Our plasma etch chambers need an automatic RF matching network box: it hangs on the chamber and turns the electrode's changing impedance into the 50 ohm that the generator wants. We need 300 a year.

1. Match 3 kW at a fixed 13.56 MHz into 2 to 25 ohm with 0 to -35 ohm reactance. Cross the whole range within 5 s, unattended. A control fault must not damage the tuning parts.
2. Pass up to 2.5 kV DC to the wafer chuck through the same output, and keep it out of the generator.
3. Space: 560 mm wide, 540 deep, 200 high above the chamber's face, plus 120 in front of the connector side. Mass 23 kg at most. Two fitters lift it on; each handle takes 200 N.
4. Chamber side: four M6 screws on 430 x 410 mm. The coaxial feed lies 190 mm left of that pattern's centre and 60.5 mm toward the connector side. It takes a 96 mm tube reaching 82 mm below the face, and a 24 mm pin reaching 70 mm. Its mouth is recessed, 120 mm across and 16 mm deep.
5. Tool cables: 7-16 for RF, SHV for chuck voltage, MIL-DTL-5015 shell 18 for 230 V mains, one 25-way and two 9-way D-subs, two earth straps.
6. RF and chuck voltage stop, without software, if the box is opened, the RF plug is exposed or cooling fails.
7. Clean room, 5 to 40 °C; house water is available. Touchable surfaces stay below 60 °C. When mounted, a 12 mm test finger reaches nothing live.
8. Yearly inspection happens from above, on the chamber.
9. This is a premium product: a stopped tool costs more than the box. Money the customer never notices should still be saved.

We have sheet-metal, machining and assembly shops, and regular suppliers for castings, mouldings, plating, tube work, plastics, electronics and cable.

**Design reasoning**

## What 3 kW means inside the box

At 50 ohm the input carries √(3000/50) = 7.7 A and 387 V rms. Into 2 ohm the output carries √(3000/2) = 38.7 A. That end of the range sizes the copper and the insulation.

The chamber's resistance is always below 50 ohm, so a variable capacitor across the input sets the resistance. A coil and a second variable capacitor in series cancel the reactance. The coil's seven turns give about 1.04 µH, or 89 ohm; its leads add a little.

- **Load capacitor:** 25 to 2 ohm needs 235 to 1,150 pF.
- **Tune capacitor:** the worst corners need about 150 to 410 pF. It sees 38.7 A × 79 ohm × √2 = 4.3 kV peak, plus 2.5 kV DC.
- **Output:** 38.7 A × 35 ohm × √2 + 2.5 kV = 4.4 kV peak to earth.

The tune capacitor sits next to the output, so it also blocks the chuck voltage from coil and generator.

## Choices that fix the layout

| Choice | Taken | Rejected | Why |
|---|---|---|---|
| Capacitors | vacuum, 73 x 140 mm | air-spaced plates | at 1 kV/mm, 6.8 kV needs 7 mm gaps; 410 pF then takes about 0.32 m² of plate, and the gaps alone fill 2.3 litres against 0.6 for the vacuum type |
| Their position | lying down | upright | capacitor and motor alone are 140 + 56 mm; with base and cover, 204 mm exceeds the 200 allowed |
| Cooling | one fan | house water | an estimated 250 W warms 65 m³/h of air by about 12 K; water adds joints beside live parts |
| End of travel | a dog meeting a pin side-on | nut run against a shoulder | the shoulder wedges the thread with about 450 N at a friction of 0.15 |
| Case | folded sheet | casting | 300 a year are too few to pay for a casting tool, and inner walls would still be needed |

Each capacitor lies in line with its motor. The line runs from x = 75 to 476.5 mm, which sets the 500 mm width. A wall at x = 302 keeps motors and supply out of the RF bay. The control electronics sit behind the connectors, behind a further wall and a hood over the input line.

## Carrying the RF

Current flows from the 7-16 jack through an 8 mm brass rod, then a 20 x 1 mm copper strap to the load capacitor and coil. The coil is 10 mm tube: at a skin depth of 17 µm its 1.5 m would have about 0.044 ohm if straight, so 38.7 A costs at least 66 W. The fan blows along it through a screen of 11.5 mm hexagons at 14 mm pitch, 67% open.

A 40 mm strap leads from the tune capacitor to the output pin. Its nearest earthed part, a sleeve screw's head, is 18 mm away. The pin stands in a PTFE insulator inside the brass sleeve. An O-ring, squeezed from 2 to 1.6 mm, holds the insulator on its seat.

Chuck voltage enters through a filter board, a 2 nF feed-through capacitor and a 70-turn choke, which keep RF out of the control bay.

## Turning a live capacitor without breaking it

The tune capacitor's shaft end is live at 4.3 kV peak, so a PEEK shaft drives it, with 46 mm between coupling and wall. The load capacitor uses the same drive. The motor gives 1.1 × 1.16/1.4 = 0.91 N m against an allowance of 0.4 N m.

The capacitor has ten turns. A nut on an M20 x 2.5 screw counts them and moves 11.9 mm each way. A limit switch opens first. At 4.75 turns from the middle a dog on the screw meets the nut's pin, a quarter turn before the capacitor's own end. The force is 0.91/0.015 = 61 N, with no thrust. The dog overlaps the pin by 1.5 mm; one turn earlier it clears by 1.0 mm.

A 25-turn current transformer and a plated hole round the input line give the controller magnitude and phase. Encoders show lost steps.

## A safety loop of plain contacts

Four contacts lie in series: a 65 °C thermostat on the load capacitor's bracket, a relay that follows the fan's rotation signal, a switch held down by the cover and one held by the guard over the RF plug. Any one opens the tool's loop.

## Pieces and how they are made

| Pieces | Material | Process | What it asks of the shape |
|---|---|---|---|
| Walls 2.5 mm, cover 2, guard 3 | 5052 aluminium, conductive coat | laser and brake | inside radius of one thickness, corner reliefs, pressed-in nuts |
| Base, 6 mm | 6061 aluminium | laser, drill, tap | countersunk heads beneath |
| Straps, capacitor brackets | copper, silvered | laser and brake | rounded corners against arcing |
| Coil | copper tube, silvered | bend, flatten ends | bend radius of three diameters, drain holes |
| Sleeve, pin, rod | brass, plated | turn | lead-ins; spanner flats on pin and rod |
| Insulator, bush | PTFE | turn | play beside bolted joints, so metal bears on metal |
| Cradles; clamp bars | PEI | mill; saw | plain outlines |
| Choke former; drive shafts | PEI; PEEK | turn | cross-drilled |
| Lead screws; limit nuts | 303 stainless; brass | turn | thread runs out at both ends |
| Stop dogs | 304 stainless | laser, drill | bore finished after cutting |
| Motor mounts | 6061 box tube | saw and mill | round-ended slots |
| Boards; windings | FR4; copper | etch and solder; wind | wide gaps at high voltage |

Bought: capacitors, motors, couplings, ceramic posts, fan, supply, switches, connectors and folding handles. None justifies its own production at 300 a year.

## Building it from the base up

1. Fix posts, cradles, choke, supply and output to the base.
2. Fit the drive wall and fan, then the load drive and capacitor, the input strap, and the tune drive and capacitor above it.
3. Clamp each coupling with its drive on a dog and the capacitor a quarter turn off that end.
4. Add the cross wall with bush and sensor board, the screens, then the front panel. Its input rod finds the bush's coned mouth.
5. Bolt in the coil and output strap; close rear, sides and cover; fit the guard.

Foot screws pass through 8 mm holes in the outer walls' top flanges, so each wall can be fixed from above.

One pair of handles sits on the left wall, the other on the cover at the motor end. With both pairs toward the output end, the second fitter would carry the other end by the case. The cover's pans reach 13 mm below the sheet: the rear one stays 65 mm above the load motor, the front one 127 mm above the supply. The nearest screw lines are 57 and 73 mm from each handle's middle. Held by these alone, and with the pan counted as plain sheet, the 2 mm cover gives an estimated 1.8 mm under 200 N. The side handles hinge along their upper edge, because a lower hinge would fold them shut on the fingers.

## Check against the brief

| Need | Verdict |
|---|---|
| 2 to 25 ohm | 2 ohm met, 25 ohm to be tested: the 9 turns between the limit switches give 218 to 1,433 pF, nominally 27 to 1.3 ohm, but stray capacitance and the capacitor's tolerance eat into the upper end; if together they take more than 17 pF, the load capacitor needs a lower minimum |
| 0 to -35 ohm | not yet shown: nominally -39 ohm at the worst corner, 25 ohm, counting the coil's turns alone, but a coil 5% under 89 ohm, leads included, would miss; coil and tune capacitor must be measured, and the coil enlarged if they fall short |
| 3 kW | capacitors rated 94 and 110 A against 39 A; heating to be tested |
| Range in 5 s | needs 1.8 turns a second; to be tested |
| Control fault | dogs stop before the capacitor's ends; stall to be tested |
| 2.5 kV DC | jack and feed-through rated 5 kV, tune capacitor 15 kV; proof test to come |
| Space | box met: 502.5 x 489 x 180.5 mm over handles and screw heads, against 560 x 540 x 200; guard 100 mm in front, of 120; the tool's RF and mains plugs, with their cable bends, have still to be laid out there |
| 23 kg | about 20 kg estimated; to be weighed |
| Two fitters lift it on | met: a pair of handles at each end; 20 kg weighs 196 N, about 49 N a handle if shared evenly |
| 200 N a handle | handles rated 400 N; the sheet round them to be tested |
| Chamber and tool connections | met, to the sizes given; the sleeve's collar, 108 mm across and 14 mm deep, fits the recess |
| Safety loop | the circuit opens the tool's loop; the buyer has yet to confirm that this cuts both RF and chuck voltage; each contact to be tested |
| Below 60 °C outside | to be tested; the air leaves at about 52 °C in a 40 °C room |
| Test finger | met: vents 4 mm wide, largest open hole 7 mm |
| Clean room | open: the fan's air leaves the rear vents unfiltered; the buyer must name the class, then particles are to be counted and a filter added if needed |
| Inspection from above | met: 30 screws free the cover |
| Cost | not costed; to be priced at 300 a year before release |

Weak spots that remain:

- The box must not be set down on its sleeve, as it would tip. It needs a stand for travel, which isn't in the model yet and must be drawn before the first delivery: folded sheet, 100 mm high, to carry the base along its front and rear edges and leave 18 mm under the sleeve. The fitters lift the box off it, so it adds nothing to the mounted mass; the price is one more item to make and return.
- An electrode with much more negative reactance needs a larger coil.
- The current transformer has no electrostatic screen. Its fixed phase error, an estimated 6 degrees, must be calibrated out on a 50 ohm load.
- The ceramic posts allow only 1 N m on their screws.

design.py (build123d, millimetres) builds the pieces and their assembly, and ends with product, the parts list, where each made piece names the folder of its shop programs. Its other words: bodies: what moves as one, the first standing still; joins: how the copies of a body hold; joints: a tree, each at 0 in the pose drawn; stops: copies that meet at the end of a range; couples: gears, screws, belts and cables; followers: pushed along until they touch; order: each copy with the way it comes from, and how far; show: about six seconds of the product at work; stands: false if it is held, hung or bolted down; mounted: what a wall, door or bench holds; part_of: the larger machine; yearly: how many are made in a year; spec: the ratings, loads, sizes and flows of such a product; harnesses: wires and cables with their ends, holds and runs, cut to length. Part 1 of 3:

FILE: design.py
"""Automatic RF matching network, 13.56 MHz, 3 kW: an L network of two motor-driven vacuum capacitors and a coil."""
import math

from build123d import *


# Case; the origin is the front left corner of the base's underside
W, D, H = 500, 485, 178
BASE_T, COVER_T, WALL = 6, 2, 2.5
TOP = H - COVER_T
WALL_H, MID = TOP - BASE_T, (TOP + BASE_T) / 2
BEND, FLANGE = 2 * WALL, 20  # outside radius and depth of the walls' flanges
EDGE, INSET = 8, 13  # screw lines, from a wall's outer face
COLUMNS = [W / 2 + 105 * k for k in range(-2, 3)]
ROWS = [D / 2 + 101.5 * k for k in range(-2, 3)]
LEVELS = (17, 87.5, 158)  # screws of the inner walls
RIB_X, SENSOR_X, DRIVE_X, HOOD_X, CROSS_Y = 104.5, 250, 302, 308.5, 160  # outer faces of the inner walls
RIB_L, CROSS_X, HOOD_TOP = 140, 190, 74
BAY = CROSS_Y - 2 * WALL  # from the front panel to the cross wall
CLEAR = {2.5: 2.9, 3: 3.4, 4: 4.5, 5: 5.5, 6: 6.6}
CLINCH = {3: 4.2, 4: 5.4}  # holes for clinch nuts and standoffs
ACCESS_D = 8  # passes screw and driver through a top flange to the foot below
PITCH = {2.5: 0.45, 3: 0.5, 4: 0.7, 5: 0.8, 6: 1, 20: 2.5}
PLAY, END_PLAY = 0.2, 0.3  # of a slip fit; of PTFE beside a bolted contact, so that metal bears on metal
VENT_L, VENT_W, VENT_PITCH, SCREEN_CELL = 50, 4, 10, 11.5
CHAMBER_GRID = (430, 410)  # four M6 for the chamber's bracket

# Front panel, x and z
RF_IN, HV_IN, BREAKER, MAINS_IN, EARTH = (274, 30), (303, 151), (385, 141), (434.5, 140.5), (434.5, 110)
SERIAL, PENDANT, TOOL_PORT, MODE, RESET = (431.5, 88.5), (431.5, 68), (381.5, 29), (434.5, 29), (387.5, 66)
DE9, DB25, DSUB_H = 25, 47, 7.9  # IEC 60807-3: between the jack posts, height of a socket's shell
BREAKER_W, BREAKER_H, BREAKER_DEPTH, FLAP_PIVOT = 28, 42, 36, (0, 21, 6.5)
GUARD_X, GUARD_W, GUARD_T, GUARD_Z, GUARD_OUT, GUARD_LINE = 299, 100, 3, 69, 100, 79
SHELF_OUT, APRON_W, APRON_H, GUARD_PIN_L = 84, 45, 50, 12
HANDLE_L, HANDLE_W, HANDLE_T, BAIL_PIVOT = 114, 71, 2.5, (0, -18, -1)
PAN_L, PAN_W, PAN_R, PAN_SHIFT = 96, 52, 5.5, 1.5
MODE_STEP, MODE_DRILL = 3, 1.3
MODE_PINS = [(MODE_STEP * (k - 1.5), 0) for k in range(4)]  # the slider bridges two neighbours

# Coaxial output
OUT_X, OUT_Y, SLEEVE_D, SLEEVE_L, COLLAR_D, COLLAR_L = 60, 182, 96, 82, 108, 14
SLEEVE_BORE, SLEEVE_PCD, DISC_D, DISC_T, HUB_D, HUB_TOP = 86, 100, 91, 8, 36, 16
SLEEVE_TAP, LEAD_IN, CHAMFER = 9, 1.5, 1
RING_BORE, RING_CORD, RING_ROOM = 86, 2, 1.6  # the O-ring holds the insulator down on its seat
PIN_D, PIN_NECK, PIN_TIP = 24, 18, -70  # plugs into the chamber's contact socket
PIN_TOP, PIN_FLATS, FLATS_L, DOWEL_D, DOWEL_L, DOWEL_Z = 25, 15, 7, 4, 35, 4
DOWEL_FIT = DOWEL_D - 0.04

# RF circuit
AXIS_Z, TUNE_Y, COIL_Y, LOAD_Y, CAP_X = 70, 220, 320, 420, 215
CAP_D, CAP_L, CAP_PCD, CAP_TAP = 73, 140, 40, 8
CRADLE_X, CRADLE_W, CRADLE_T, CRADLE_BORE, CRADLE_RISE = 104, 96, 12, CAP_D + 0.6, AXIS_Z - BASE_T
CRADLE_TOP, CRADLE_FEET, BAR_T, BAR_PITCH = CAP_D / 2 - 0.5, 60, 10, 85  # the bar meets the capacitor before the arms
TUBE_D, TUBE_WALL, COIL_R, COIL_TURNS = 10, 1, 30, 7
COIL_PITCH = CAP_L / COIL_TURNS
LUG_L, LUG_HOLE, LUG_Y, DRAIN_D, DRAIN_AT = 24, 10, 270, 3, 42
LEADS = (LOAD_Y - COIL_Y + LUG_HOLE, COIL_Y - LUG_Y + LUG_HOLE)
POST_D, POST_H, TAP_DEPTH = 20, 35, 13
LIVE_Z = BASE_T + POST_H
PLATE_T, PLATE_W, FOOT, FOOT_HOLES = 3, 80, 30, [(18, -28), (18, 28)]
STRAP_T, STRAP_W, STRAP_Y, OUT_STRAP_W = 1, 20, 355, 40
ROD_D, ROD_FROM, ROD_TO, ROD_FLATS = 8, 8, 172, 7
BUSH_D, BUSH_L, BUSH_OUT, BUSH_COLLAR, BUSH_FROM, BUSH_TO = 12, 24, 3, 16, -11.5, -3  # the collar lies between board and cross wall
CORE_OD, CORE_ID, CORE_H, CORE_WRAP, PICKUP_BORE = 24, 14.2, 8, 0.6, BUSH_D + 0.4
CHOKE_AT, CHOKE_D, CHOKE_H, CHOKE_FROM, CHOKE_TO, CHOKE_WRAP = (135, 135), 25, 92, 30, 80, 0.75
CHOKE_WIRE, TURRET_D, TURRET_IN, TURRET_H, TURRET_OFF = 0.63, 2.5, 6, 10, 5
FEED_REACH = {4: 14, 12: 26}  # of a feed-through capacitor's pins, by its thread

# Drives; z runs from the drive wall toward the motor
MOUNT_L, MOUNT_W, MOUNT_T, MOUNT_GRID, SHAFT_HOLE = 100, 60, 4, 36, 10
MOTOR_W, MOTOR_L, MOTOR_GRID, MOTOR_PILOT, MOTOR_SHAFT = 56.4, 56, 47.14, 38.1, 6.35  # NEMA 23
ENCODER_D, ENCODER_L = 30, 16
LEAD_D, NECK_D, CAP_TURNS = 20, 16.9, 10
SWING = 180 * CAP_TURNS - 90  # degrees each way: the dogs stop a quarter turn inside the capacitor's own ends
NOSE_Z, THREAD_FROM, THREAD_TO, TAIL_Z = 8, 25, 65, 94
SOCKET_L, MOTOR_BORE_L, CROSS_PIN_Z, SET_SCREW_Z, SET_SCREW_L = 12, 17, 13, 86, 6
NUT_D, NUT_T, NUT_Z, FLAG_D, FLAG_IN = 42, 12, 45, 5, 7.5
STOP_R, STOP_D, STOP_L, STOP_BITE = 15, 4, 20, 1.5  # one turn before it bites, the dog passes the pin's end
DOG_BORE, DOG_D, DOG_T, DOG_W, DOG_REACH, POINT_D, POINT_L = 17, 24, 8, 8, 18, 2.5, 2
SHAFT_D, SHAFT_L, SHAFT_END, CROSS_PIN_D = 8, 78, NOSE_Z + SOCKET_L - 1, 3
PILOT_BORE = MOTOR_PILOT + 0.1
STROKE = SWING * PITCH[LEAD_D] / 360  # of the nut, each way
DOG_AWAY, DOG_TURN = STROKE + (STOP_L + DOG_T) / 2 - STOP_BITE, SWING + math.degrees(math.asin((DOG_W + STOP_D) / 2 / STOP_R))
POINT_HOLE, POINT_DEPTH = POINT_D + 0.1, POINT_L + 0.5
SLOT_L = 2 * STROKE + FLAG_D + 2
SWITCH_PITCH, SWITCH_T, SWITCH_HINGE, SWITCH_SLOT, SWITCH_SHIFT = 9.5, 6.4, (-8.6, 7.6), 2.5, 2
SWITCH_X, SWITCH_PASS = STROKE - 5.4, 14.2  # the flag passes over the roller, which trips at 14.8 and bottoms below 14
SWITCH_TAGS = (-8, 0.8, 8)  # common, normally open, normally closed

# Fan, and the V3 lever switches of the interlock
FAN_W, FAN_T, FAN_GRID, FAN_BORE, FAN_HUB = 120, 25, 105, 115.6, 42
V3_T, V3_PLUNGER, V3_HOLES, V3_COMMON, V3_OPEN = 10.3, 6.3, [(-11.1, 5.15), (11.1, -5.15)], (-9, -11.5), (17.4, -1.5)
LEVER_AT, LEVER_L, LEVER_FREE, LEVER_PRESS = (-11.5, 8.2), 26, 6.9, 5  # degrees: the tip is held down 2.3 and has 0.8 left
LEVER_X, LEVER_Y = LEVER_AT[0] + LEVER_L - 2, LEVER_AT[1] + 0.9 + LEVER_L * math.sin(math.radians(LEVER_FREE - LEVER_PRESS))

# Boards: left, bottom, right, top in the case's x and z
PCB_T, SPACER_L, STANDOFF_L = 1.6, 10, 12
CONTROL_BOX, CONTROL_HOLES = (322, 17, 466, 100), [(359.5, 48.5), (403, 48.5), (340, 80)]
SENSOR_BOX, SENSOR_HOLES = (252, 13, 304, 121), [(258, 20), (258, 90), (298, 90)]
CAN_AT, CAN_W, CAN_H, CAN_T = (26, 79), 26.2, 5.1, 0.2  # on the sensor board, above the hood
FILTER_BOX, FILTER_HOLES = (316, 106, 366, 162), [(323, 155.5), (345, 155.5)]
SUPPLY_X, SUPPLY_Y, SUPPLY_GRID, TRUNK_X = 390, 130, (105, 77), 468

XP, XN, YP, YN, ZP, ZN = (1, 0, 0), (-1, 0, 0), (0, 1, 0), (0, -1, 0), (0, 0, 1), (0, 0, -1)
UP, CUT, FLIP, ACROSS = (Align.CENTER, Align.CENTER, Align.MIN), Mode.SUBTRACT, Rot(180, 0, 0), Rot(0, 0, 90)
EAST, NORTH, WEST, SOUTH = 0, 90, 180, 270


def frame(point, way):
    """A place whose z points along way; its y points up where it can."""
    return Plane(point, XP if way[2] else Vector(ZP).cross(Vector(way)), way).location


def seats(way, points):
    return [frame(point, way) for point in points]


def front(at, out=0):
    return frame((at[0], -out, at[1]), YN)


def grid(dx, dy=0):
    return [(x, y) for x in (-dx / 2, dx / 2) for y in sorted({-dy / 2, dy / 2})]


def ring(pcd, count=4, start=45):
    angles = [math.radians(start + 360 / count * k) for k in range(count)]
    return [(pcd / 2 * math.cos(a), pcd / 2 * math.sin(a)) for a in angles]


def spread(place, points, z=0):
    return [place * Pos(x, y, z) for x, y in points]


def raised(places, z):
    return [p * Pos(0, 0, z) for p in places]


# Where the larger pieces stand; a wall's z points the way of its flanges
CASE = Pos(0, 0, SLEEVE_L)
BASE, COVER = Pos(W / 2, D / 2, 0), Pos(W / 2, D / 2, TOP)
FRONT, REAR = frame(((W + WALL) / 2, 0, MID), YP), frame(((W + WALL) / 2, D, MID), YN)
LEFT, RIGHT = frame((0, D / 2, MID), XP), frame((W, D / 2, MID), XN)
RIB = frame((RIB_X, WALL + RIB_L / 2, MID), XN)
SENSOR_WALL = frame((SENSOR_X, CROSS_Y / 2, MID), XN)
HOOD = frame((HOOD_X, CROSS_Y / 2, (BASE_T + HOOD_TOP) / 2), XN)
CROSS_WALL = frame(((CROSS_X + DRIVE_X + FLANGE) / 2, CROSS_Y, MID), YN)
DRIVE_WALL = frame((DRIVE_X, (CROSS_Y + D - WALL) / 2, MID), XP)
GUARD, OUTPUT, SUPPLY, CHOKE = Pos(GUARD_X, 0, GUARD_Z), Pos(OUT_X, OUT_Y, 0), Pos(SUPPLY_X, SUPPLY_Y, BASE_T), Pos(*CHOKE_AT, BASE_T)
TOP_HANDLES = [Pos(435, y, H) * ACROSS for y in (81, D - 81)]  # at the motor end, for the second fitter
SIDE_HANDLES = [at * Rot(0, 0, 180) for at in seats(XN, [(0, y, 125) for y in (91, D - 91)])]  # hinged at the top: lifting holds them open
DRIVES = seats(XP, [(DRIVE_X + WALL, y, AXIS_Z) for y in (TUNE_Y, LOAD_Y)])
FAN, THERMOSTAT = seats(XP, [(DRIVE_X + WALL, COIL_Y, MID), (CAP_X + PLATE_T, LOAD_Y, 118)])
HV_FEED, HEAT_FEED = seats(XP, [(SENSOR_X, 60, 120), (DRIVE_X + WALL, LOAD_Y, 135)])
CRADLES = seats(XP, [(CRADLE_X, y, AXIS_Z) for y in (TUNE_Y, LOAD_Y)])
BARS = [cradle * frame((0, CAP_D / 2, CRADLE_T / 2), YP) for cradle in CRADLES]
TURRETS = [frame((CHOKE_D / 2, 0, CHOKE_FROM - TURRET_OFF), XP), frame((0, CHOKE_D / 2, CHOKE_TO + TURRET_OFF), YP) * Rot(0, 0, 180)]
DOWEL = frame((-DOWEL_L / 2, 0, DOWEL_Z), XP)
TUNE_BRACKET, LOAD_BRACKET = Pos(CAP_X, TUNE_Y, LIVE_Z), Pos(CAP_X, LOAD_Y, BASE_T)
COIL = Plane((CAP_X - CAP_L - TUBE_WALL, COIL_Y, AXIS_Z + COIL_R), ZN, XP).location
BUSH = frame((RF_IN[0], CROSS_Y, RF_IN[1]), YP)
GUARD_PIN = frame((266, -GUARD_T, GUARD_LINE), YP)
GUARD_SWITCH = Pos(GUARD_PIN.position.X + LEVER_X, GUARD_PIN_L - GUARD_T + LEVER_Y, HOOD_TOP) * Rot(0, 0, 180)
COVER_SWITCH = frame((SENSOR_X, 110, TOP - LEVER_Y), XP)
MOUNT_TOP = Pos(0, MOUNT_W / 2, NUT_Z) * Rot(-90, 0, 0)
LIMITS = [MOUNT_TOP * Rot(0, 0, a) * Pos(SWITCH_X, -FLAG_D / 2 - SWITCH_PASS) for a in (-90, 90)]
DOGS = [Pos(0, 0, NUT_Z + side * DOG_AWAY) * Rot(0, 0, SOUTH + side * DOG_TURN) for side in (-1, 1)]
DOG_SEATS = [dog * frame((NECK_D / 2, 0, 0), XP) for dog in DOGS]
CONTROL_BOARD = frame((CONTROL_BOX[2], WALL + SPACER_L, CONTROL_BOX[1]), YP)
FILTER_BOARD = frame((FILTER_BOX[2], STANDOFF_L, FILTER_BOX[1]), YP)
SENSOR_BOARD = frame((SENSOR_BOX[0], CROSS_Y - STANDOFF_L, SENSOR_BOX[1]), YN)
PORTS = [(front(SERIAL), DE9), (front(PENDANT), DE9), (front(TOOL_PORT), DB25)]

# Screw seats, by the wall that takes the nut or lies under the head
COVER_SEATS = {name: seats(ZP, [(x, y, H) for x, y in points]) for name, points in {
    "front": [(x, EDGE) for x in COLUMNS + [302.5, 407.5]], "rear": [(x, D - EDGE) for x in COLUMNS],
    "left": [(EDGE, y) for y in ROWS], "right": [(W - EDGE, y) for y in ROWS], "rib": [(88, 40), (88, 112)],
    "cross": [(x, CROSS_Y - INSET) for x in (204, 285)], "drive": [(DRIVE_X + INSET, 201 + 82 * k) for k in range(4)]}.items()}
FOOT_COLUMNS, FOOT_ROWS = (60, 165, 335, 445), (29, 155, 230, 330, 456)  # clear of the cover's nuts and the handles
FOOT_SEATS = {name: seats(ZP, [(x, y, BASE_T + WALL) for x, y in points]) for name, points in {
    "front": [(x, INSET) for x in FOOT_COLUMNS], "rear": [(x, D - INSET) for x in FOOT_COLUMNS],
    "left": [(INSET, y) for y in FOOT_ROWS], "right": [(W - INSET, y) for y in FOOT_ROWS],
    "rib": [(RIB_X - INSET, y) for y in (52, 100)], "sensor": [(SENSOR_X - INSET, y) for y in (40, 120)],
    "cross": [(x, CROSS_Y - INSET) for x in (218, DRIVE_X + INSET)], "drive": [(DRIVE_X + INSET, y) for y in (190, 270, 350, 434)]}.items()}
LEFT_SEATS = {name: seats(XN, [(0, y, MID + dz) for dz in (-61, 0, 61)]) for name, y in (("front", EDGE), ("rear", D - EDGE))}
RIGHT_SEATS = {name: seats(way, [(478, y, z) for z in (24.5, 101.5, 164)]) for name, y, way in (("front", 0, YN), ("rear", D, YP))}
RIB_SEATS = [front((RIB_X - INSET, z)) for z in LEVELS[1:]] + [front((86, z)) for z in (50, 125)]
BOND_SEATS = [front((RIB_X - INSET, LEVELS[0]))]
THUMB_SEATS = [front((48.5, z)) for z in (21, 128)]  # the knurled screws take the tool's earth straps
SENSOR_SEATS = [front((SENSOR_X - INSET, z)) for z in LEVELS]
HOOD_SEATS = [front((HOOD_X - INSET, 24))]
REAR_SEATS = seats(YP, [(DRIVE_X + INSET, D, z) for z in LEVELS])
CROSS_SEATS = {"sensor": seats(YP, [(SENSOR_X - INSET, CROSS_Y, z) for z in (52, 150)]), "hood": seats(YP, [(HOOD_X - INSET, CROSS_Y, 55)]),
               "drive": seats(YN, [(DRIVE_X + INSET, CROSS_Y - WALL, z) for z in (30, 150)])}
GUARD_SEATS = [front((x, GUARD_LINE)) for x in (307, 329)]
HANDLE_HOLES, RF_HOLES, HV_HOLES, MAINS_HOLES, MODE_HOLES, THERMOSTAT_HOLES = grid(103, 60), grid(24.7, 24.7), grid(12.7, 12.7), grid(27, 27), grid(28), grid(24)
MAINS_PINS, BREAKER_TABS = ring(12, 5, 90), grid(14, 26)
RF_SEATS, HV_SEATS = spread(front(RF_IN), RF_HOLES), spread(front(HV_IN), HV_HOLES)
MAINS_SEATS, MODE_SEATS = spread(front(MAINS_IN), MAINS_HOLES), spread(front(MODE), MODE_HOLES)
JACK_SEATS = [seat for port, span in PORTS for seat in spread(port, grid(span))]
CONTROL_SEATS, FILTER_SEATS = [front(at) for at in CONTROL_HOLES], seats(YP, [(x, 0, z) for x, z in FILTER_HOLES])
PICKUP_SEATS = seats(YN, [(x, CROSS_Y, z) for x, z in SENSOR_HOLES])
FAN_SEATS, THERMOSTAT_SEATS = spread(FAN, grid(FAN_GRID, FAN_GRID)), spread(THERMOSTAT, THERMOSTAT_HOLES)
HEAT_PINS = grid(14)
HEAT_SEATS = spread(HEAT_FEED, HEAT_PINS)
MOUNT_SEATS = [spread(drive * FLIP, grid(MOUNT_GRID, MOUNT_GRID), WALL) for drive in DRIVES]
SLEEVE_SEATS, LOAD_SEATS = spread(OUTPUT, ring(SLEEVE_PCD), BASE_T), spread(LOAD_BRACKET, FOOT_HOLES, PLATE_T)
STRAP_POSTS = [(RF_IN[0], STRAP_Y), (CAP_X - CAP_L + 25, STRAP_Y)]
POSTS = STRAP_POSTS + [(CAP_X + x, TUNE_Y + y) for x, y in FOOT_HOLES]
POST_SEATS = seats(ZN, [(x, y, 0) for x, y in POSTS + [CHOKE_AT]])
CRADLE_TAPS = {5: spread(frame((0, -CRADLE_RISE, CRADLE_T / 2), YN), grid(CRADLE_FEET)), 4: spread(frame((0, CRADLE_TOP, CRADLE_T / 2), YP), grid(BAR_PITCH))}
CRADLE_SEATS = [cradle * tap for cradle in CRADLES for tap in raised(CRADLE_TAPS[5], BASE_T)]
SUPPLY_SEATS = spread(SUPPLY * FLIP, grid(*SUPPLY_GRID), BASE_T)


# ---- Features

def rod(d, z0, z1, at=((0, 0),), mode=Mode.ADD):
    with Locations(*[(x, y, z0) for x, y in at]):
        Cylinder(d / 2, z1 - z0, align=UP, mode=mode)


def block(w, h, z0, z1, at=((0, 0),), mode=Mode.ADD, r=0):
    with BuildPart() as p:
        Box(w, h, z1 - z0, align=UP)
        if r:
            fillet(p.edges().filter_by(Axis.Z), r)
    with Locations(*[(x, y, z0) for x, y in at]):
        add(p.part, mode=mode)


def on(piece, places):
    """The case's places, as seen from a piece that stands at piece."""
    return Locations(*[piece.inverse() * p for p in places])


def holes(piece, places, d, depth=BEND):
    with on(piece, places):
        Hole(d / 2, depth)


def sunk(piece, places, m, depth=WALL):
    """For ISO 10642 heads."""
    head = math.ceil(22.4 * m) / 20
    holes(piece, places, CLEAR[m], depth)
    with on(piece, raised(places, m / 2 - head)):
        Cone(m / 2, head, head - m / 2, align=UP, mode=CUT)


def flange(place, length, depth, t):
    """A square bend of inside radius t that leaves the sheet along x and rises along z."""
    with BuildPart() as p:
        with BuildSketch(Plane.XZ):
            with Locations((0, 2 * t)):
                Circle(2 * t)
                Circle(t, mode=CUT)
                Rectangle(2 * t, 2 * t, align=(Align.MIN, Align.MAX), mode=Mode.INTERSECT)
            with Locations((t, 2 * t)):
                Rectangle(t, depth - 2 * t, align=Align.MIN)
        extrude(amount=length / 2, both=True)
    add(place * p.part)


def tray(w, h, flanges):
    """A wall w x h over its bends; flanges: side, how much shorter at each end, depth."""
    block(w - 2 * BEND, h - 2 * BEND, 0, WALL)
    for side, short, depth in flanges:
        along, across = (w, h) if side % 180 else (h, w)
        flange(Rot(0, 0, side) * Pos(across / 2 - BEND, 0), along - 2 * short, depth, WALL)


def vents(x, count):
    with BuildPart() as p:
        with BuildSketch(), Locations((x, 0)), GridLocations(VENT_PITCH, VENT_L + VENT_PITCH, count, 2):
            SlotOverall(VENT_L, VENT_W, rotation=90)
        extrude(amount=WALL)
    add(p.part, mode=CUT)


def handle_windows(piece, handles):
    with on(piece, handles):
        block(PAN_L + 1, PAN_W + 1, -WALL, 0, [(0, PAN_SHIFT)], CUT, PAN_R + 0.5)
        rod(CLINCH[4], -WALL, 0, HANDLE_HOLES, CUT)


def dee(span, grow, z0, z1, mode=Mode.ADD):
    """The outline of a D-sub socket's shell, grown all round."""
    with BuildPart() as p:
        with BuildSketch(Plane.XY.offset(z0)) as s:
            Trapezoid(span - 8 + 2.4 * grow, DSUB_H + 2 * grow, 80, rotation=180)
            fillet(s.vertices(), 2 + grow)
        extrude(amount=z1 - z0)
    add(p.part, mode=mode)


def hexagon(flats, z0, z1, mode=Mode.ADD):
    with BuildPart() as p:
        with BuildSketch(Plane.XY.offset(z0)):
            RegularPolygon(flats / 2, 6, major_radius=False)
        extrude(amount=z1 - z0)
    add(p.part, mode=mode)


def foot_holes(piece, name):
    holes(piece, FOOT_SEATS[name], CLEAR[4])
    holes(piece, raised(FOOT_SEATS[name], WALL_H - WALL), ACCESS_D)


def spanner_flats(across, top):
    block(across, 2 * across, top - FLATS_L, top, grid(2 * across), CUT)


# ---- Case

def make_base_plate():
    with BuildPart() as p:
        block(W, D, 0, BASE_T)
        holes(BASE, [OUTPUT], SLEEVE_BORE - 4, BASE_T)
        holes(BASE, SLEEVE_SEATS, CLEAR[4], BASE_T)
        holes(BASE, sum(FOOT_SEATS.values(), []), 4, BASE_T + WALL)
        holes(BASE, LOAD_SEATS, 5, BASE_T + PLATE_T)
        rod(6, 0, BASE_T, grid(*CHAMBER_GRID), CUT)
        sunk(BASE, POST_SEATS + CRADLE_SEATS, 5, BASE_T)
        sunk(BASE, SUPPLY_SEATS, 3, BASE_T)
    return p.part


def make_cover():
    with BuildPart() as p:
        block(W, D, 0, COVER_T, r=1)
        holes(COVER, sum(COVER_SEATS.values(), []), CLEAR[3])
        holes(COVER, [Pos(168, 207, H)], 3)  # probe hole
        holes(COVER, [Pos(x, EDGE, H) for x in (332, 336)], 2)  # for a seal wire
        handle_windows(COVER, TOP_HANDLES)
    return p.part


def end_panel(place, name, left):
    """What front and rear share; left is the side that meets the left wall."""
    tray(W - WALL, WALL_H, [(side, BEND, FLANGE) for side in (NORTH, SOUTH, left)])
    with Locations(Rot(0, 0, left)):
        block(BEND, WALL_H - 2 * BEND, 0, WALL, [((BEND + WALL - W) / 2, 0)])
    holes(place, COVER_SEATS[name] + LEFT_SEATS[name], CLINCH[3])
    holes(place, RIGHT_SEATS[name], CLEAR[4])
    foot_holes(place, name)


def make_front_panel():
    with BuildPart() as p:
        end_panel(FRONT, "front", EAST)
        sunk(FRONT, RIB_SEATS + SENSOR_SEATS + CONTROL_SEATS[2:], 3)
        holes(FRONT, HV_SEATS + MODE_SEATS, CLEAR[2.5])
        holes(FRONT, JACK_SEATS + CONTROL_SEATS[:2], CLEAR[3])
        holes(FRONT, BOND_SEATS + HOOD_SEATS, CLEAR[4])
        holes(FRONT, RF_SEATS + MAINS_SEATS + FILTER_SEATS, CLINCH[3])
        holes(FRONT, GUARD_SEATS + THUMB_SEATS, CLINCH[4])
        holes(FRONT, [GUARD_PIN], 6, GUARD_PIN_L)
        for at, d in ((RF_IN, 16.5), (HV_IN, 11.5), (MAINS_IN, 26), (EARTH, 4), (RESET, 7)):
            holes(FRONT, [front(at)], d)
        for at, w, h in ((BREAKER, BREAKER_W + 0.3, BREAKER_H + 0.3), (MODE, 14, 8)):
            with on(FRONT, [front(at)]):
                block(w, h, -WALL, 0, mode=CUT)
        for port, span in PORTS:
            with on(FRONT, [port]):
                dee(span, 1.2, -WALL, 0, CUT)
    return p.part


def make_rear_panel():
    with BuildPart() as p:
        end_panel(REAR, "rear", WEST)
        sunk(REAR, REAR_SEATS, 3)
        vents(-110, 20)  # air outlet
    return p.part


def side_wall(place, name, reach):
    """Ears beside the flanges close the corners, out to reach from the middle."""
    root = D / 2 - FLANGE - 1
    block(reach - root, WALL_H, 0, WALL, grid(reach + root))
    with BuildPart() as reliefs:
        with BuildSketch(), Locations(*grid(2 * root + WALL, WALL_H)):
            SlotOverall(2 * (BEND + WALL), WALL, rotation=90)
        extrude(amount=WALL)
    add(reliefs.part, mode=CUT)
    holes(place, COVER_SEATS[name], CLINCH[3])
    foot_holes(place, name)


def make_left_wall():
    with BuildPart() as p:
        tray(D, WALL_H, [(side, FLANGE + 1, FLANGE) for side in (NORTH, SOUTH)])
        side_wall(LEFT, "left", D / 2)
        sunk(LEFT, LEFT_SEATS["front"] + LEFT_SEATS["rear"], 3)
        holes(LEFT, [frame((0, D - EDGE, 131), XN)], 2.5)
        handle_windows(LEFT, SIDE_HANDLES)
    return p.part


def make_right_wall():
    with BuildPart() as p:
        tray(D - 2 * WALL, WALL_H, [(side, FLANGE + 1 - WALL, FLANGE) for side in (NORTH, SOUTH)] + [(side, BEND, 30) for side in (EAST, WEST)])
        side_wall(RIGHT, "right", D / 2 - 2 * BEND)
        holes(RIGHT, RIGHT_SEATS["front"] + RIGHT_SEATS["rear"], CLINCH[4])
        vents(0, 24)  # air inlet
    return p.part


def make_rib():
    """Ties cover, front and base together beside the output."""
    with BuildPart() as p:
        tray(RIB_L, WALL_H, [(NORTH, FLANGE, 26), (SOUTH, FLANGE, FLANGE), (EAST, BEND, 26)])
        holes(RIB, COVER_SEATS["rib"] + RIB_SEATS, CLINCH[3])
        holes(RIB, BOND_SEATS, CLINCH[4])
        foot_holes(RIB, "rib")
    return p.part


def make_sensor_wall():
    with BuildPart() as p:
        tray(BAY, WALL_H, [(SOUTH, FLANGE, FLANGE), (EAST, BEND, FLANGE), (WEST, BEND, FLANGE)])
        block(BAY - 2 * FLANGE, BEND, 0, WALL, [(0, (WALL_H - BEND - 1) / 2)])
        holes(SENSOR_WALL, SENSOR_SEATS + CROSS_SEATS["sensor"], CLINCH[3])
        holes(SENSOR_WALL, FOOT_SEATS["sensor"], CLEAR[4])
        holes(SENSOR_WALL, spread(COVER_SWITCH, V3_HOLES), CLEAR[3])
        holes(SENSOR_WALL, [HV_FEED], 12.3)
    return p.part


def make_sensor_hood():
    """Screens the input line from the control bay."""
    with BuildPart() as p:
        high, roof = HOOD_TOP - BASE_T, HOOD_X - SENSOR_X - 0.5
        tray(BAY, high, [(EAST, BEND, 18.5), (WEST, BEND, 18.5)])
        gap = STANDOFF_L - BEND  # the sensor board rises through it
        flange(Pos(gap / 2, high / 2 - BEND) * Rot(0, 0, NORTH), BAY - 2 * BEND - gap, roof, WALL)
        block(BAY - 2 * FLANGE, BEND, 0, WALL, [(0, (BEND - high) / 2)])
        holes(HOOD, HOOD_SEATS, CLINCH[4])
        holes(HOOD, CROSS_SEATS["hood"], CLINCH[3])
        holes(HOOD, spread(GUARD_SWITCH, V3_HOLES), CLEAR[3])
    return p.part


def make_cross_wall():
    with BuildPart() as p:
        tray(DRIVE_X + FLANGE - CROSS_X + 2 * BEND, WALL_H, [(NORTH, BEND, FLANGE), (SOUTH, BEND, FLANGE)])
        holes(CROSS_WALL, COVER_SEATS["cross"] + PICKUP_SEATS, CLINCH[3])
        holes(CROSS_WALL, sum(CROSS_SEATS.values(), []), CLEAR[3])
        foot_holes(CROSS_WALL, "cross")
        holes(CROSS_WALL, [BUSH], BUSH_D + 0.3)
    return p.part


def make_drive_wall():
    with BuildPart() as p:
        tray(D - WALL - CROSS_Y, WALL_H, [(side, FLANGE if side % 180 else BEND, FLANGE) for side in (NORTH, SOUTH, EAST, WEST)])
        holes(DRIVE_WALL, COVER_SEATS["drive"] + CROSS_SEATS["drive"] + REAR_SEATS, CLINCH[3])
        holes(DRIVE_WALL, FAN_SEATS + HEAT_SEATS, CLINCH[4])
        holes(DRIVE_WALL, sum(MOUNT_SEATS, []), CLEAR[4])
        foot_holes(DRIVE_WALL, "drive")
        holes(DRIVE_WALL, DRIVES, SHAFT_HOLE + PLAY)  # centres each drive by its bearing
        screen = [FAN * spot for spot in HexLocations((SCREEN_CELL + WALL) / 2, 11, 11).local_locations if spot.position.length < FAN_BORE / 2 - 4]
        with on(DRIVE_WALL, screen):  # passes air, stops RF
            hexagon(SCREEN_CELL, -WALL, 0, CUT)
    return p.part


def make_guard():
    """Stands over the RF plug; its pin closes the interlock."""
    t = GUARD_T
    with BuildPart() as p:
        block(GUARD_W, SHELF_OUT - 2 * t, 0, t, [(0, -SHELF_OUT / 2 - t)])
        block(APRON_W, GUARD_OUT - 4 * t, 0, t, [((GUARD_W - APRON_W) / 2, -GUARD_OUT / 2)])
        flange(Pos(0, -2 * t) * Rot(0, 0, NORTH), GUARD_W, 19, t)
        flange(Pos((GUARD_W - APRON_W) / 2, 2 * t - GUARD_OUT, t) * Rot(0, 0, SOUTH) * FLIP, APRON_W, APRON_H, t)
        holes(GUARD, GUARD_SEATS, CLEAR[4])
        holes(GUARD, [GUARD_PIN], 4)
    return p.part


# ---- RF circuit

def make_output_sleeve():
    with BuildPart() as p:
        rod(SLEEVE_D, -SLEEVE_L, 0)
        chamfer(p.edges().sort_by(Axis.Z)[0], LEAD_IN)
        rod(COLLAR_D, -COLLAR_L, 0)
        rod(SLEEVE_BORE, -SLEEVE_L, 0, mode=CUT)
        rod(DISC_D, -DISC_T, 0, mode=CUT)
        rod(4, -SLEEVE_TAP, 0, ring(SLEEVE_PCD), CUT)
    return p.part


def make_output_insulator():
    with BuildPart() as p:
        rod(DISC_D - PLAY, -DISC_T, -RING_ROOM)
        rod(RING_BORE, -RING_ROOM, -END_PLAY)
        rod(HUB_D, -END_PLAY, HUB_TOP)
        Hole(PIN_NECK / 2)
        holes(Pos(), [DOWEL], DOWEL_D, HUB_D)
    return p.part


def make_output_pin():
    """A plastic dowel keys it to the insulator; a spanner holds it while the strap is tightened."""
    with BuildPart() as p:
        rod(PIN_D, PIN_TIP, -DISC_T)
        chamfer(p.edges().sort_by(Axis.Z)[0], LEAD_IN)
        rod(PIN_NECK - PLAY, -DISC_T, PIN_TOP)
        rod(6, PIN_TOP - TAP_DEPTH, PIN_TOP, mode=CUT)
        spanner_flats(PIN_FLATS, PIN_TOP)
        holes(Pos(), [DOWEL], DOWEL_FIT, HUB_D)
    return p.part


def make_output_strap():
    reach, rise = CAP_X - CAP_L - OUT_X, AXIS_Z - PIN_TOP
    side, half = TUNE_Y - OUT_Y, OUT_STRAP_W / 2
    with BuildPart() as p:
        with BuildSketch() as s:
            root = reach - 2 * STRAP_T
            Polygon((-half, -half), (root, -half), (root, side + half), (-half, side + half), align=None)
            fillet(s.vertices().filter_by(lambda v: min(v.X, v.Y) < 0), 10)
        extrude(amount=STRAP_T)
        flange(Pos(root, side), OUT_STRAP_W, rise + 15, STRAP_T)
        fillet(p.edges().filter_by(Axis.X).group_by(Axis.Z)[-1], 10)
        with Locations(Pos(), frame((reach, side, rise), XP)):
            Hole(CLEAR[6] / 2, STRAP_T)
    return p.part


def make_input_strap():
    """From the input rod, round the coil, to the load capacitor."""
    half, run, end = STRAP_W / 2, STRAP_Y - ROD_TO, LOAD_Y - ROD_TO
    tab = CAP_X - CAP_L - 2 * TUBE_WALL - RF_IN[0]
    root, lane = tab - 2 * STRAP_T, tab - STRAP_W
    with BuildPart() as p:
        with BuildSketch() as s:
            Polygon((half, 2 * STRAP_T), (half, run + half), (lane + half, run + half), (lane + half, end - half), (root, end - half),
                    (root, end + half), (lane - half, end + half), (lane - half, run - half), (-half, run - half), (-half, 2 * STRAP_T), align=None)
            fillet(s.vertices().filter_by(lambda v: v.Y > half and abs(v.X - root) > 1), 4)
        extrude(amount=STRAP_T)
        flange(Pos(root, end), STRAP_W, AXIS_Z - LIVE_Z + half, STRAP_T)
        flange(Pos(0, 2 * STRAP_T, STRAP_T) * Rot(0, 0, SOUTH) * FLIP, STRAP_W, LIVE_Z - RF_IN[1] + half, STRAP_T)
        rod(CLEAR[5], 0, STRAP_T, [(x - RF_IN[0], y - ROD_TO) for x, y in STRAP_POSTS], CUT)
        holes(Pos(), [frame((tab, end, AXIS_Z - LIVE_Z), XP)], CLEAR[6])
        holes(Pos(), [frame((0, 0, RF_IN[1] - LIVE_Z), YP)], CLEAR[4])
    return p.part


def capacitor_bracket(rise, lug=0):
    """An angle whose upright takes a capacitor's shaft end, rise above its foot; lug: where the coil bolts on."""
    with BuildPart() as p:
        block(FOOT - 2 * PLATE_T, PLATE_W, 0, PLATE_T, [(FOOT / 2 + PLATE_T, 0)])
        fillet(p.edges().filter_by(Axis.Z).group_by(Axis.X)[-1], 6)
        flange(Pos(2 * PLATE_T, 0) * Rot(0, 0, WEST), PLATE_W, rise + 28, PLATE_T)
        fillet(p.edges().filter_by(Axis.X).group_by(Axis.Z)[-1], 10)
        rod(CLEAR[5], 0, PLATE_T, FOOT_HOLES, CUT)
        with Locations(frame((0, 0, rise), XP)):
            if lug:
                block(3 * LUG_HOLE, 2 * LUG_HOLE, 0, PLATE_T, [(lug - LUG_HOLE / 2, 0)], r=6)
                rod(CLEAR[6], 0, PLATE_T, [(lug, 0)], CUT)
            rod(16, 0, PLATE_T, mode=CUT)
            rod(CLEAR[6], 0, PLATE_T, ring(CAP_PCD), CUT)  # wide, so that the capacitor lines up with its drive
    return p.part


def make_tune_bracket():
    return capacitor_bracket(AXIS_Z - LIVE_Z, LUG_Y - TUNE_Y)


def make_load_bracket():
    """Earthed; its ear leads the capacitor's heat to the thermostat."""
    with BuildPart() as p:
        add(capacitor_bracket(AXIS_Z - BASE_T))
        with on(LOAD_BRACKET, [THERMOSTAT]):
            block(40, 40, -PLATE_T, 0, [(0, -8)], r=6)
        holes(LOAD_BRACKET, THERMOSTAT_SEATS, 3)
    return p.part


def coil_lead(length):
    """Straight tube along z that ends in a flattened lug."""
    flat, wide = length - LUG_L, math.pi * (TUBE_D - TUBE_WALL) / 2 + TUBE_WALL
    full = flat - 1.2 * TUBE_D
    with BuildPart() as p:
        for wall, mode in ((0, Mode.ADD), (TUBE_WALL, CUT)):
            rod(TUBE_D - 2 * wall, 0, full, mode=mode)
            with BuildSketch(Plane.XY.offset(full)):
                Circle(TUBE_D / 2 - wall)
            with BuildSketch(Plane.XY.offset(flat)):
                SlotOverall(wide - 2 * wall, 2 * TUBE_WALL - 1.9 * wall)
            loft(mode=mode)
        with BuildSketch(Plane.XY.offset(flat)):
            SlotOverall(wide, 2 * TUBE_WALL)
        extrude(amount=LUG_L)
        holes(Pos(), [frame((0, 0, length - LUG_HOLE), YP)], CLEAR[6])
        holes(Pos(), [frame((0, 0, length - DRAIN_AT), YP)], DRAIN_D, TUBE_D)  # drains the plating bath
    return p.part


def make_coil():
    """About 1.1 uH."""
    with BuildPart() as p:
        turns = Helix(COIL_PITCH, CAP_L, COIL_R, lefthand=True)
        with BuildSketch(Plane.XZ), Locations((COIL_R, 0)):
            Circle(TUBE_D / 2)
            Circle(TUBE_D / 2 - TUBE_WALL, mode=CUT)
        sweep(path=turns, is_frenet=True)
        add(frame((COIL_R, 0, 0), YP) * coil_lead(LEADS[0]))
        add(frame((COIL_R, 0, CAP_L), YN) * coil_lead(LEADS[1]))
    return p.part


def make_cradle():
    """Carries a capacitor's far end, and lets it out upward."""
    with BuildPart() as p:
        with BuildSketch() as s:
            with Locations((0, -CRADLE_RISE)):
                Rectangle(CRADLE_W, CRADLE_RISE + CRADLE_TOP, align=(Align.CENTER, Align.MIN))
            chamfer(s.vertices().group_by(Axis.Y)[0], 8)
            with Locations((0, CAP_D / 2)):
                SlotOverall(2 * CAP_D, CRADLE_BORE, rotation=90, mode=CUT)
        extrude(amount=CRADLE_T)
        for m, taps in CRADLE_TAPS.items():
            holes(Pos(), taps, m, TAP_DEPTH)
    return p.part


def make_clamp_bar():
    with BuildPart() as p:
        block(CRADLE_W, CRADLE_T, 0, BAR_T)
        rod(CLEAR[4], 0, BAR_T, grid(BAR_PITCH), CUT)
    return p.part


def make_input_rod():
    length = ROD_TO - ROD_FROM
    with BuildPart() as p:
        rod(ROD_D, 0, length)
        chamfer(p.edges().sort_by(Axis.Z)[-1], CHAMFER / 2)
        spanner_flats(ROD_FLATS, length)
        rod(4, 0, TAP_DEPTH, mode=CUT)
        rod(4, length - TAP_DEPTH, length, mode=CUT)
    return p.part


def make_bush():
    """Its coned mouth finds the input rod as the front panel goes on."""
    with BuildPart() as p:
        rod(BUSH_D, -BUSH_L, BUSH_OUT)
        rod(BUSH_COLLAR, BUSH_FROM, BUSH_TO)
        Hole((ROD_D + PLAY) / 2)
        chamfer(p.edges().group_by(Axis.Z)[0].sort_by(SortBy.RADIUS)[0], LEAD_IN)
    return p.part


def make_pickup_core():
    with BuildPart() as p:
        rod(CORE_OD, CORE_WRAP, CORE_WRAP + CORE_H)
        Hole(CORE_ID / 2)
    return p.part


def make_pickup_winding():
    with BuildPart() as p:
        build = (CORE_OD - CORE_ID) / 2
        with BuildSketch(Plane.XZ), Locations(((CORE_ID + build) / 2, CORE_H / 2 + CORE_WRAP)):
            RectangleRounded(build + 2 * CORE_WRAP, CORE_H + 2 * CORE_WRAP, CORE_WRAP)
            Rectangle(build, CORE_H, mode=CUT)
        revolve(axis=Axis.Z)
        rod(3, 0, CORE_WRAP, ring(CORE_ID + build, 1), CUT)  # between the first turn and the last
    return p.part


def make_choke_turns():
    with BuildPart() as p:
        rod(CHOKE_D, CHOKE_FROM, CHOKE_TO)
        rod(CHOKE_D - 2 * CHOKE_WRAP, CHOKE_FROM, CHOKE_TO, mode=CUT)
    return p.part


def make_choke_winding():
    """Close-wound from shoulder to shoulder; each end is wrapped round a turret and soldered."""
    with BuildPart() as p:
        add(make_choke_turns())
        with Locations(*TURRETS):
            block(CHOKE_WIRE, CHOKE_WIRE, -CHOKE_WIRE, CHOKE_WIRE, [(0, TURRET_OFF + CHOKE_WIRE)])
            block(CHOKE_WIRE, TURRET_OFF, 0, CHOKE_WIRE, [(0, TURRET_OFF / 2 + CHOKE_WIRE)])
            rod(TURRET_D + 2 * CHOKE_WIRE, 0, 3 * CHOKE_WIRE)
            rod(TURRET_D + 0.05, 0, 3 * CHOKE_WIRE, mode=CUT)
    return p.part


def make_choke_former():
    with BuildPart() as p:
        rod(CHOKE_D, 0, CHOKE_H)
        add(make_choke_turns(), mode=CUT)
        rod(5, 0, TAP_DEPTH, mode=CUT)
        holes(Pos(), TURRETS, TURRET_D, TURRET_IN)
    return p.part


# ---- Drives

def make_motor_mount():
    with BuildPart() as p:
        block(MOUNT_W, MOUNT_W, 0, MOUNT_L)
        block(MOUNT_W, MOUNT_W - 2 * MOUNT_T, MOUNT_T, MOUNT_L - MOUNT_T, mode=CUT)
        rod(SHAFT_HOLE, 0, MOUNT_T, mode=CUT)
        rod(4, 0, MOUNT_T, grid(MOUNT_GRID, MOUNT_GRID), CUT)
        rod(PILOT_BORE, MOUNT_L - MOUNT_T, MOUNT_L, mode=CUT)
        rod(4, MOUNT_L - MOUNT_T, MOUNT_L, grid(MOTOR_GRID, MOTOR_GRID), CUT)
        with BuildSketch(Plane(MOUNT_TOP)):  # keeps the nut from turning
            SlotOverall(SLOT_L, FLAG_D + PLAY, rotation=90)
        extrude(amount=-MOUNT_T, mode=CUT)
        with BuildSketch(*map(Plane, LIMITS)), Locations(*grid(SWITCH_PITCH)):  # each switch is set to trip a quarter turn before its dog
            SlotCenterToCenter(SWITCH_SHIFT, SWITCH_SLOT, rotation=90)
        extrude(amount=-MOUNT_T, mode=CUT)
    return p.part


def make_lead_screw():
    with BuildPart() as p:
        rod(LEAD_D, THREAD_FROM, THREAD_TO)
        chamfer(p.edges().filter_by(GeomType.CIRCLE), (LEAD_D - NECK_D) / 2)
        rod(NECK_D, NOSE_Z, TAIL_Z)
        rod(SHAFT_D, NOSE_Z, NOSE_Z + SOCKET_L, mode=CUT)
        rod(MOTOR_SHAFT, TAIL_Z - MOTOR_BORE_L, TAIL_Z, mode=CUT)
        with Locations(frame((0, 0, SET_SCREW_Z), XP)):
            rod(4, 0, NECK_D, mode=CUT)
        holes(Pos(), [frame((0, 0, CROSS_PIN_Z), XP)], CROSS_PIN_D, NECK_D)
        holes(Pos(), DOG_SEATS, POINT_HOLE, POINT_DEPTH)  # time the dogs
    return p.part


def make_insulating_shaft():
    with BuildPart() as p:
        rod(SHAFT_D, -SHAFT_L, 0)
        chamfer(p.edges().filter_by(GeomType.CIRCLE), CHAMFER)
        holes(Pos(), [frame((0, 0, CROSS_PIN_Z - SHAFT_END), XP)], CROSS_PIN_D)
    return p.part


def make_limit_nut():
    with BuildPart() as p:
        Cylinder(NUT_D / 2, NUT_T)
        Hole(LEAD_D / 2)
        holes(Pos(), [frame((0, NUT_D / 2, 0), YP)], 4, FLAG_IN)
        with Locations((0, -STOP_R)):
            Hole(STOP_D / 2)
    return p.part


def make_stop_dog():
    """Turns with the lead screw and meets the nut's pin side-on, so a stalled motor makes no thrust and cannot jam."""
    with BuildPart() as p:
        with BuildSketch() as s:
            Circle(DOG_D / 2)
            Rectangle(DOG_REACH, DOG_W, align=(Align.MIN, Align.CENTER))
            fillet(s.vertices(), 1)
            Circle(DOG_BORE / 2, mode=CUT)
        extrude(amount=DOG_T)
        holes(Pos(), [frame((DOG_REACH, 0, DOG_T / 2), XP)], 4, DOG_REACH)
    return p.part


# ---- Boards; the origin is a lower corner

def board(place, box, mounts):
    block(box[2] - box[0], box[3] - box[1], 0, PCB_T, [((box[2] - box[0]) / 2, (box[3] - box[1]) / 2)])
    holes(place, [front(at, -place.position.Y) for at in mounts], 3.2)


def make_control_board():
    with BuildPart() as p:
        board(CONTROL_BOARD, CONTROL_BOX, CONTROL_HOLES)
        holes(CONTROL_BOARD, spread(front(MODE), MODE_PINS, -WALL - SPACER_L), MODE_DRILL)
    return p.part


def make_sensor_board():
    with BuildPart() as p:
        board(SENSOR_BOARD, SENSOR_BOX, SENSOR_HOLES)
        holes(SENSOR_BOARD, [BUSH], PICKUP_BORE, BUSH_L)  # plated: the voltage pick-up
    return p.part


def make_filter_board():
    with BuildPart() as p:
        board(FILTER_BOARD, FILTER_BOX, FILTER_HOLES)
    return p.part


# ---- Standard parts

PAN_HEAD = {2: (4, 1.6), 2.5: (5, 2.1), 3: (5.6, 2.4), 4: (8, 3.1)}
CAP_HEAD = {3: (5.5, 2.5), 4: (7, 3), 5: (8.5, 4), 6: (10, 5)}
NUTS, CLINCH_BODY, WASHER_T, WAVE_T = {2: (4, 1.6), 3: (5.5, 2.4), 4: (7, 3.2), 6: (10, 5.2)}, {3: (6.3, 1.5), 4: (7.9, 2)}, 0.8, 0.5
SPRING_WASHERS = {4: (4.3, 9, 1), 5: (5.3, 11, 1.2), 6: (6.4, 14, 1.5)}  # DIN 6796, conical; tightened flat


def make_pan_screw(m, length):
    head, high = PAN_HEAD[m]
    with BuildPart() as p:
        rod(head, 0, high)
        fillet(p.edges().sort_by(Axis.Z)[-1], high / 2)
        rod(m, -length, 0)
        block(m, m / 5, high / 3, high, mode=CUT)
        block(m / 5, m, high / 3, high, mode=CUT)
    return p.part


def make_cap_screw(m, length):
    with BuildPart() as p:
        rod(CAP_HEAD[m][0], 0, m)
        rod(m, -length, 0)
        hexagon(CAP_HEAD[m][1], m / 2, m, CUT)
    return p.part


def make_flat_screw(m, length):
    with BuildPart() as p:
        with Locations((0, 0, -0.62 * m)):
            Cone(m / 2, 1.12 * m, 0.62 * m, align=UP)
        rod(m, -length, 0)
        hexagon(m / 2 + 0.5, -0.44 * m, 0, CUT)
    return p.part


def make_pin(d, z0, z1, bore=0):
    """Shafts, studs, set screws, standoffs and washers."""
    with BuildPart() as p:
        rod(d, z0, z1)
        if bore:
            Hole(bore / 2)
    return p.part


def make_spring_washer(m):
    bore, d, t = SPRING_WASHERS[m]
    return make_pin(d, 0, t, bore)


def make_spring_pin(d, length):
    """ISO 8752, as fitted: free, it is a tenth wider than its drilled hole."""
    with BuildPart() as p:
        add(make_pin(d, 0, length, 0.6 * d))
        block(d, 0.12 * d, 0, length, [(d / 2, 0)], CUT)
    return p.part


def make_nut(m, flats, high):
    with BuildPart() as p:
        hexagon(flats, 0, high)
        Hole(m / 2)
    return p.part


def make_clinch_nut(m):
    with BuildPart() as p:
        rod(CLINCH[m], -0.9, 0)
        rod(CLINCH_BODY[m][0], 0, CLINCH_BODY[m][1])
        Hole(m / 2)
    return p.part


def make_thumb_screw():
    with BuildPart() as p:
        rod(13, 0, 11)
        chamfer(p.edges().sort_by(Axis.Z)[-1], 0.8)
        rod(0.8, 2, 11, ring(13, 24), CUT)
        rod(9, 10.4, 11, mode=CUT)
        block(5, 1, 8, 11, mode=CUT)
        block(1, 5, 8, 11, mode=CUT)
        rod(4, -8, 0)
    return p.part


def make_shoulder_screw():
    with BuildPart() as p:
        rod(4, -6, 0)
        rod(FLAG_D, 0, 16)
        rod(9, 16, 20)
        hexagon(2.5, 18, 20, CUT)
    return p.part


def make_dog_screw():
    with BuildPart() as p:
        rod(POINT_D, -POINT_L, 0)
        rod(4, 0, SET_SCREW_L)
        hexagon(2, SET_SCREW_L - 2.5, SET_SCREW_L, CUT)
    return p.part


def make_shaft_bearing():
    with BuildPart() as p:
        rod(SHAFT_HOLE, -WALL, MOUNT_T)
        rod(15, MOUNT_T, MOUNT_T + 1)
        Hole(SHAFT_D / 2 + 0.04)
    return p.part


def make_o_ring():
    with BuildPart() as p:
        Torus((RING_BORE + RING_CORD) / 2, RING_CORD / 2)
    return p.part


def make_turret():
    with BuildPart() as p:
        rod(TURRET_D, -TURRET_IN, TURRET_H)
        for z in (3, TURRET_H):
            rod(4, z - 0.8, z)
    return p.part


def make_tie_mount():
    with BuildPart() as p:
        block(19, 19, 0, 1.5, r=2)
        block(4, 9, 0, 5)
        block(4, 5, 1.5, 3.5, mode=CUT)
    return p.part


# ---- Bought handles

def make_handle_pan():
    with BuildPart() as p:
        block(HANDLE_L, HANDLE_W, 0, HANDLE_T, r=5)
        chamfer(p.edges().group_by(Axis.Z)[-1], 0.6)
        block(PAN_L, PAN_W, -15, 0, [(0, PAN_SHIFT)], r=PAN_R)
        block(92, 38, -13, HANDLE_T, [(0, 6)], CUT, 2)
        block(13, 16, -5, HANDLE_T, [(x, -13.55) for x, _ in grid(79)], CUT, 0.5)
        sunk(Pos(), spread(Pos(), HANDLE_HOLES, HANDLE_T), 4)
        with Locations(frame(BAIL_PIVOT, XP)):
            rod(3, 32, 47)
            rod(3, -47, -32)
    return p.part


def make_handle_bail():
    _, y, z = BAIL_PIVOT
    r = HANDLE_T - z
    with BuildPart() as p:
        block(90, 24 - y, z - r, HANDLE_T, [(0, (24 + y) / 2)])
        fillet(p.edges().filter_by(Axis.Z).group_by(Axis.Y)[-1], 2)
        with Locations(frame(BAIL_PIVOT, XP)):
            Cylinder(r, 90)
            Hole(1.55)
        with BuildSketch() as opening:
            with Locations((0, 4)):
                RectangleRounded(75, 34, 3)
            with Locations((0, 126)):
                Circle(110, mode=CUT)
            with Locations((0, y)):
                Rectangle(68, 12)
        extrude(amount=2 * r, both=True, mode=CUT)
    return p.part


# ---- Bought units inside

def make_capacitor():
    with BuildPart() as p:
        rod(24, 0, 6)
        rod(CAP_D, 6, 0.3 * CAP_L)
        rod(0.9 * CAP_D, 6, CAP_L)
        rod(CAP_D, 0.6 * CAP_L, CAP_L)
        rod(6, 0, CAP_TAP, mode=CUT)
        rod(6.1, CAP_L - 10, CAP_L, mode=CUT)
        rod(5, CAP_L - CAP_TAP, CAP_L, ring(CAP_PCD), CUT)
    return p.part


def make_post():
    with BuildPart() as p:
        rod(POST_D, 0, POST_H)
        rod(5, 0, TAP_DEPTH, mode=CUT)
        rod(5, POST_H - TAP_DEPTH, POST_H, mode=CUT)
    return p.part


def make_feedthrough(m):
    """The threaded case is the earthed plate."""
    with BuildPart() as p:
        hexagon(1.5 * m, 0, 4)
        rod(m, -4 - m / 2, 0)
        rod(0.7 * m, 6 - FEED_REACH[m], FEED_REACH[m] - 6)
        rod(1.2, -FEED_REACH[m], FEED_REACH[m])
    return p.part

def make_shield_can():
    with BuildPart() as p:
        block(CAN_W, CAN_W, 0, CAN_H)
        block(CAN_W - 2 * CAN_T, CAN_W - 2 * CAN_T, 0, CAN_H - CAN_T, mode=CUT)
    return p.part


def make_coupling():
    with BuildPart() as p:
        rod(25, 0, 11)
        rod(21, 11, 21)
        rod(25, 21, 32)
        Hole(3)
        rod(SHAFT_D, 11, 32, mode=CUT)
    return p.part


def make_motor():
    with BuildPart() as p:
        block(MOTOR_W, MOTOR_W, -MOTOR_L, 0)
        chamfer(p.edges().filter_by(Axis.Z), 4)
        block(19, 19, -MOTOR_L, -5, grid(MOTOR_W, MOTOR_W), CUT, 4.8)
        rod(5.1, -5, 0, grid(MOTOR_GRID, MOTOR_GRID), CUT)
        rod(MOTOR_PILOT, 0, 1.6)
        rod(ENCODER_D, -MOTOR_L - ENCODER_L, -MOTOR_L)
        rod(MOTOR_SHAFT + 0.1, -20, 1.6, mode=CUT)
    return p.part


def make_motor_shaft():
    with BuildPart() as p:
        rod(MOTOR_SHAFT, -19.9, 21)
        block(1, MOTOR_SHAFT, 6, 21, [(MOTOR_SHAFT / 2, 0)], CUT)
    return p.part


def make_fan_frame():
    with BuildPart() as p:
        block(FAN_W, FAN_W, 0, FAN_T, r=6)
        Hole(FAN_BORE / 2)
        rod(4.3, 0, FAN_T, grid(FAN_GRID, FAN_GRID), CUT)
        rod(FAN_HUB, 0, 3.4)
        block(FAN_W, 4, 0, 3.4)
        block(4, FAN_W, 0, 3.4)
        rod(8, 0, 18)
    return p.part


def make_fan_rotor():
    with BuildPart() as p:
        rod(FAN_HUB, 3.8, FAN_T - 0.5)
        with PolarLocations(36.5, 7), Locations(Pos(0, 0, 14) * Rot(38, 0, 0)):
            Box(37, 26, 1.2)
        rod(8.1, 0, 18.1, mode=CUT)
    return p.part
